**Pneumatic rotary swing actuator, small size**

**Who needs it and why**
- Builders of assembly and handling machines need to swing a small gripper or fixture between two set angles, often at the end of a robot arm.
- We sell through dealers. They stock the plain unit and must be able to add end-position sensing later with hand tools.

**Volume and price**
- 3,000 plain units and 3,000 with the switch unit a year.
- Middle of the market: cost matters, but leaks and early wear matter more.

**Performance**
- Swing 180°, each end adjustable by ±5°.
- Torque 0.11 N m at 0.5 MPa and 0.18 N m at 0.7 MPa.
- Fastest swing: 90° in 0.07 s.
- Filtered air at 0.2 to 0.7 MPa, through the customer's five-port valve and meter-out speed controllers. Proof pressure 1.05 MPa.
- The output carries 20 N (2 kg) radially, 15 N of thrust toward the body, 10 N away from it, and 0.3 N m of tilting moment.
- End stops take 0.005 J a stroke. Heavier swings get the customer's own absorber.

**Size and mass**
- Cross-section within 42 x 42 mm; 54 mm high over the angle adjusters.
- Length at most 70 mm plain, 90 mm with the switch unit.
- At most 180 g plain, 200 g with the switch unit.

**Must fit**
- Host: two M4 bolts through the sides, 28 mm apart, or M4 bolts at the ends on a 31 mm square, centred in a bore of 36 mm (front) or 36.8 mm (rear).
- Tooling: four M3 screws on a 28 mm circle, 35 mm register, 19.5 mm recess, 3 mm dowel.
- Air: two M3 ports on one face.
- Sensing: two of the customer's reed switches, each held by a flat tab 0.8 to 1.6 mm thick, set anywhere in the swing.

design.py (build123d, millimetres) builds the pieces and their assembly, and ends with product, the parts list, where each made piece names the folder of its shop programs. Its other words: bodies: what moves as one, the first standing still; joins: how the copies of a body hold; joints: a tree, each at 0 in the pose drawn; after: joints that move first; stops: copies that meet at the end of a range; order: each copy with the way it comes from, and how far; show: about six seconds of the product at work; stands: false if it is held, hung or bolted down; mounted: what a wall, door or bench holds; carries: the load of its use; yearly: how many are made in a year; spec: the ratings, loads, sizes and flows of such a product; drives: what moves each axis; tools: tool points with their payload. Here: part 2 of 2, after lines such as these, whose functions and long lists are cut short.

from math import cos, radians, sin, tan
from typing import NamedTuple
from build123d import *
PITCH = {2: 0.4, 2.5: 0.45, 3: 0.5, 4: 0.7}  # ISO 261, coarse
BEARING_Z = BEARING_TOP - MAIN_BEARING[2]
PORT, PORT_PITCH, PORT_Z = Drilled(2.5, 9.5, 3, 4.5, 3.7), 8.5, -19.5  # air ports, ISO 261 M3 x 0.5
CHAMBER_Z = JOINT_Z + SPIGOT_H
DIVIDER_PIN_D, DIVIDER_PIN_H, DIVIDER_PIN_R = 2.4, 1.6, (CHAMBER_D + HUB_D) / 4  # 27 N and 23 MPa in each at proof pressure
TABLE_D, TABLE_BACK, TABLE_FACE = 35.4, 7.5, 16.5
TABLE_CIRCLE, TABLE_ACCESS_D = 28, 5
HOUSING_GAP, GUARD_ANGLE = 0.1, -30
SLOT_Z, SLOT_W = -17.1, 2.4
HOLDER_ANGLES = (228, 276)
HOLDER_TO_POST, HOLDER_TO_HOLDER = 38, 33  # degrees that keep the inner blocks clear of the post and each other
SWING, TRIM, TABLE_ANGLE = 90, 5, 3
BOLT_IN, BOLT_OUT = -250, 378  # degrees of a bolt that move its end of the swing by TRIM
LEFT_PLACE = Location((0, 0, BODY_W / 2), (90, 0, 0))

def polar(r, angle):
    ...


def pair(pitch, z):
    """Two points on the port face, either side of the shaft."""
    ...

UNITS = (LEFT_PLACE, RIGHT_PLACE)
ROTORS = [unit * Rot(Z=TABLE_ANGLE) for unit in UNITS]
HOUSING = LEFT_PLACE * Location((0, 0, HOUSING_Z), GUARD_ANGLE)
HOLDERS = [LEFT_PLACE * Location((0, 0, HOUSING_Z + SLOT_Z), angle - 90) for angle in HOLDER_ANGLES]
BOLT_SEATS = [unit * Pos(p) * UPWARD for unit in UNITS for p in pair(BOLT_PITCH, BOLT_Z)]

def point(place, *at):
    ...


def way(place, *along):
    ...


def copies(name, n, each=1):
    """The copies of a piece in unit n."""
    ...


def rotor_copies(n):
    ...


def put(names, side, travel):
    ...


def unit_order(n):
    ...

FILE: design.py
def switch_order():
    rear = way(LEFT_PLACE, 0, 0, -1)
    holders = [step for k, holder in enumerate(HOLDERS, 1) for step in (
        put([f"Inner holding block-{k}"], rear, 8),
        put([f"Switch block-{k}"], way(holder, 0, 1, 0), 10),
        put([f"Outer holding block-{k}"], way(holder, 0, 1, 0), 10),
        put([f"Holder screw-{k}"], way(holder, 0, 1, 0), 12))]
    return [
        {"group": "magnet lever", "steps": [
            {"put": ["Magnet lever-1"]},
            put(["Insert-1"], way(ROTORS[0], 0, -1, 0), 6),  # pressed in hot, before the magnet, which the heat would weaken
            put(["Magnet-1"], rear, 6),
            put(["Set screw-1"], way(ROTORS[0], 0, -1, 0), 8)]},  # only started; tightened once the lever is on the shaft's flat
        put(["@magnet lever"], rear, 10),
        put(["Switch housing-1"], rear, 18),
        put(copies("Housing screw", 1, 3), rear, 32),
        *holders,
        put(["End cover-1"], rear, 5),
        put(["Cover screw-1"], rear, 10)]


def stop_joints(k, seat):
    """An adjusting bolt, which turns once its lock nut is backed off."""
    # Bolt and nut have no end stops and screw right out; their ranges are those used for setting
    thread = {"type": "screw", "at": point(seat, 0, 0, 0), "axis": way(seat, 0, 0, 1), "pitch": PITCH[4]}
    return [{"name": f"bolt-{k}", "on": "housings", "moves": f"bolt-{k}", **thread, "range": [BOLT_IN, BOLT_OUT], "after": {f"nut-{k}": 360},
             "holds_by": [f"Lock nut-{k}", f"Square body-{(k + 1) // 2}"]},
            {"name": f"nut-{k}", "on": f"bolt-{k}", "moves": f"nut-{k}", **thread, "range": [0, 360]}]


def holder_joints():
    """Each holder slides round the slot, between the post and the other holder, and its own screw clamps it."""
    first = GUARD_ANGLE + HOLDER_TO_POST - HOLDER_ANGLES[0]
    last = GUARD_ANGLE + 360 - HOLDER_TO_POST - HOLDER_ANGLES[1]
    travel = 360 - 2 * HOLDER_TO_POST - HOLDER_TO_HOLDER
    settings = (([first, first + travel], {"holder-2": last}), ([last - travel, last], {"holder-1": first}))
    return [{"name": f"holder-{k}", "type": "hinge", "on": "housings", "moves": f"holder-{k}", "at": point(HOUSING, 0, 0, SLOT_Z),
             "axis": way(HOUSING, 0, 0, 1), "range": span, "after": after, "holds_by": [f"Switch block-{k}", "Switch housing-1"]}
            for k, (span, after) in enumerate(settings, 1)]


def made(folder, material, finish):
    return {"folder": folder, "material": material, "finish": finish}


ALUMINIUM, ANODISED, GREY = "aluminium 6061-T6", "anodised aluminium", "#b4b4a6 plastic"
SIDES = {1: "left table", 2: "right table"}

product = {
    "name": "Pneumatic vane rotary table, size 1, 180 degrees, with and without switch unit",
    "yearly": 3000,  # of each version; they are sold singly, and stand here as one pair
    "pieces": {
        "Square body": made("square_body", ALUMINIUM, ANODISED),
        "Rear body": made("rear_body", ALUMINIUM, ANODISED),
        "Table": made("table", ALUMINIUM, ANODISED),
        "Vane shaft": made("vane_shaft", "stainless steel 420", "stainless steel"),
        "Vane seal": made("vane_seal", "rubber NBR", "black rubber"),
        "Divider": made("divider", "PBT-GF30", "#e6e2d6 plastic"),
        "Divider seal": made("divider_seal", "rubber NBR", "black rubber"),
        "Back-up ring": made("back_up_ring", "stainless steel 304", "stainless steel"),
        "Scraper": made("scraper", "rubber NBR", "black rubber"),
        "Stop lever": made("stop_lever", "steel C45", "nickel"),
        "Lever retainer": made("lever_retainer", "steel C45", "zinc steel"),
        "Ring collar": made("ring_collar", "steel DC01", "zinc steel"),
        "Cap": made("cap", "rubber NBR", "#6b6b69 rubber"),
        "Switch housing": made("switch_housing", "ABS", GREY),
        "End cover": made("end_cover", "ABS", GREY),
        "Magnet lever": made("magnet_lever", "PBT-GF30", "#55554c plastic"),
        "Inner holding block": made("inner_holding_block", "aluminium 6063-T6", "aluminium"),
        "Outer holding block": made("outer_holding_block", ALUMINIUM, "aluminium"),
        "Switch block": made("switch_block", "ABS", GREY),
        "Main bearing outer ring": {"bought": "BEARING 6802"},
        "Main bearing inner ring": {"bought": "BEARING 6802"},
        "Rear bearing outer ring": {"bought": "ball bearing MR84ZZ 4 x 8 x 3", "material": "bearing steel 100Cr6", "finish": "steel", "grams": 0.4},
        "Rear bearing inner ring": {"bought": "ball bearing MR84ZZ 4 x 8 x 3", "material": "bearing steel 100Cr6", "finish": "steel", "grams": 0.2},
        "Shaft O-ring": {"bought": "ORING 5.5x1.5", "material": "rubber NBR"},
        "Joint O-ring": {"bought": "ORING 19.5x1", "material": "rubber NBR"},
        "Body screw": {"bought": "ISO4762 M2.5x14", "finish": "stainless steel"},
        "Retainer screw": {"bought": "ISO4762 M2.5x8", "finish": "stainless steel"},
        "Table screw": {"bought": "ISO4762 M3x10", "finish": "stainless steel"},
        "Button screw": {"bought": "ISO7380 M2.5x5", "finish": "nickel"},
        "Adjusting bolt": {"bought": "ISO4026 M4x25", "finish": "nickel"},  # hardened, class 45H
        "Lock nut": {"bought": "ISO4032 M4", "finish": "nickel"},
        "Housing screw": {"bought": "ISO7045 M2.5x10", "finish": "stainless steel"},
        "Holder screw": {"bought": "ISO7045 M2x8", "finish": "stainless steel"},
        "Cover screw": {"bought": "TAPPING 2x6", "finish": "stainless steel"},
        "Set screw": {"bought": "ISO4026 M2.5x6", "finish": "stainless steel"},
        "Insert": {"bought": "INSERT M2.5x4"},
        "Magnet": {"bought": "MAGNET 3x3"},
    },
    "bodies": {
        "housings": ["Square body-1", "Square body-2"],  # two separate units, each bolted to its own host
        SIDES[1]: rotor_copies(1) + ["Magnet lever-1", "Magnet-1", "Insert-1", "Set screw-1"],
        SIDES[2]: rotor_copies(2),
        **{f"bolt-{k}": [f"Adjusting bolt-{k}"] for k in range(1, 5)},
        **{f"nut-{k}": [f"Lock nut-{k}"] for k in range(1, 5)},
        **{f"holder-{k}": [f"{name}-{k}" for name in ("Switch block", "Inner holding block", "Outer holding block", "Holder screw")] for k in (1, 2)},
    },
    "joins": [["Magnet-1", "Magnet lever-1", "glue"], ["Insert-1", "Magnet lever-1", "press"]] + [[f"{a}-{n}", f"{b}-{n}", how] for n in SIDES for a, b, how in (
        ("Vane seal", "Vane shaft", "overmould"),
        ("Lever retainer", "Vane shaft", "clamp"),
        ("Rear bearing outer ring", "Rear body", "press"),
        ("Scraper", "Square body", "press"),
        ("Cap", "Square body", "press"))],
    # The bolts stand at 180 degrees of swing, and set it from 170 to 190; range and stops are those with both backed out.
    "joints": [{"name": name, "type": "hinge", "on": "housings", "moves": name, "at": point(UNITS[n - 1], 0, 0, BEARING_Z),
                "axis": way(UNITS[n - 1], 0, 0, 1), "range": [end * (SWING + TRIM) - TABLE_ANGLE for end in (-1, 1)],
                "after": {stop: BOLT_OUT for stop in copies("bolt", n, 2)}} for n, name in SIDES.items()]
              + [joint for k, seat in enumerate(BOLT_SEATS, 1) for joint in stop_joints(k, seat)] + holder_joints(),
    "stops": [{"joint": name, "at": end * (SWING + TRIM) - TABLE_ANGLE, "between": [f"Stop lever-{n}", stop]}
              for n, name in SIDES.items() for end, stop in zip((-1, 1), copies("Adjusting bolt", n, 2))],
    # Supply: air at 0.2 to 0.7 MPa from the host's five-port valve, at the two M3 ports; the units hold nothing electric.
    # Rated torque is at 0.5 MPa, peak at 0.7; the speed is 90 degrees in 0.07 s.
    "drives": [{"joint": name, "by": [f"Square body-{n}", f"Vane shaft-{n}"], "rated": 0.11, "peak": 0.18, "speed": 1285, "brake": False}
               for n, name in SIDES.items()],
    # The payload is the rated 20 N that the table bears. Inertia is rated apart, by 0.005 J at the stops, and the host's meter-out valves
    # are set to suit: a load of 1.3 kg mm2 at 0.07 s per 90 degrees, 19 at 0.15 s, and 87 (0.55 kg of the table's diameter) at 0.3 s.
    "tools": [{"on": f"Table-{n}", "at": point(UNITS[n - 1], 0, 0, TABLE_FACE), "payload_kg": 2} for n in SIDES],
    "carries": [{"on": [f"Table-{n}"], "newtons": 20} for n in SIDES],
    "order": unit_order(1) + switch_order() + unit_order(2),
    "show": [{"move": {SIDES[1]: left * SWING - TABLE_ANGLE, SIDES[2]: right * SWING - TABLE_ANGLE}, "seconds": seconds}
             for left, right, seconds in ((-1, 1, 0.7), (1, 1, 1), (1, -1, 1), (-1, 1, 1.2), (1, -1, 1.2))]
            + [{"move": {SIDES[1]: 0, SIDES[2]: 0}, "seconds": 0.8}],
    "stands": False,  # bolted down in use, by two M4 bolts that belong to the host
    "mounted": ["Square body-1", "Square body-2"],
    "spec": {
        "grams": 339,  # two units of 165 and one empty switch unit of 9
        "mates": [[f"Square body-{n}", thread] for n in SIDES for thread in ("M3", "M4")] + [[f"Table-{n}", f"PCD {TABLE_CIRCLE}"] for n in SIDES],
        # Peak torque, rated thrust and proof pressure
        "loads": [load for n, name in SIDES.items() for load in (
            {"joint": name, "newton_metres": 0.18},
            {"on": f"Table-{n}", "newtons": 15, "way": way(UNITS[n - 1], 0, 0, -1), "at": point(UNITS[n - 1], 0, 0, TABLE_FACE)},
            {"in": f"Rear body-{n}", "bar": 10.5})],
        "flows": [{"of": "air", "bar": 7, "in": point(unit, x, y - 1, z), "out": point(unit, *polar(DIVIDER_PIN_R, angle), CHAMBER_Z), "bore": 0.3}
                  for unit in UNITS for (x, y, z), angle in zip(pair(PORT_PITCH, PORT_Z), (180, 0))],
    },
}
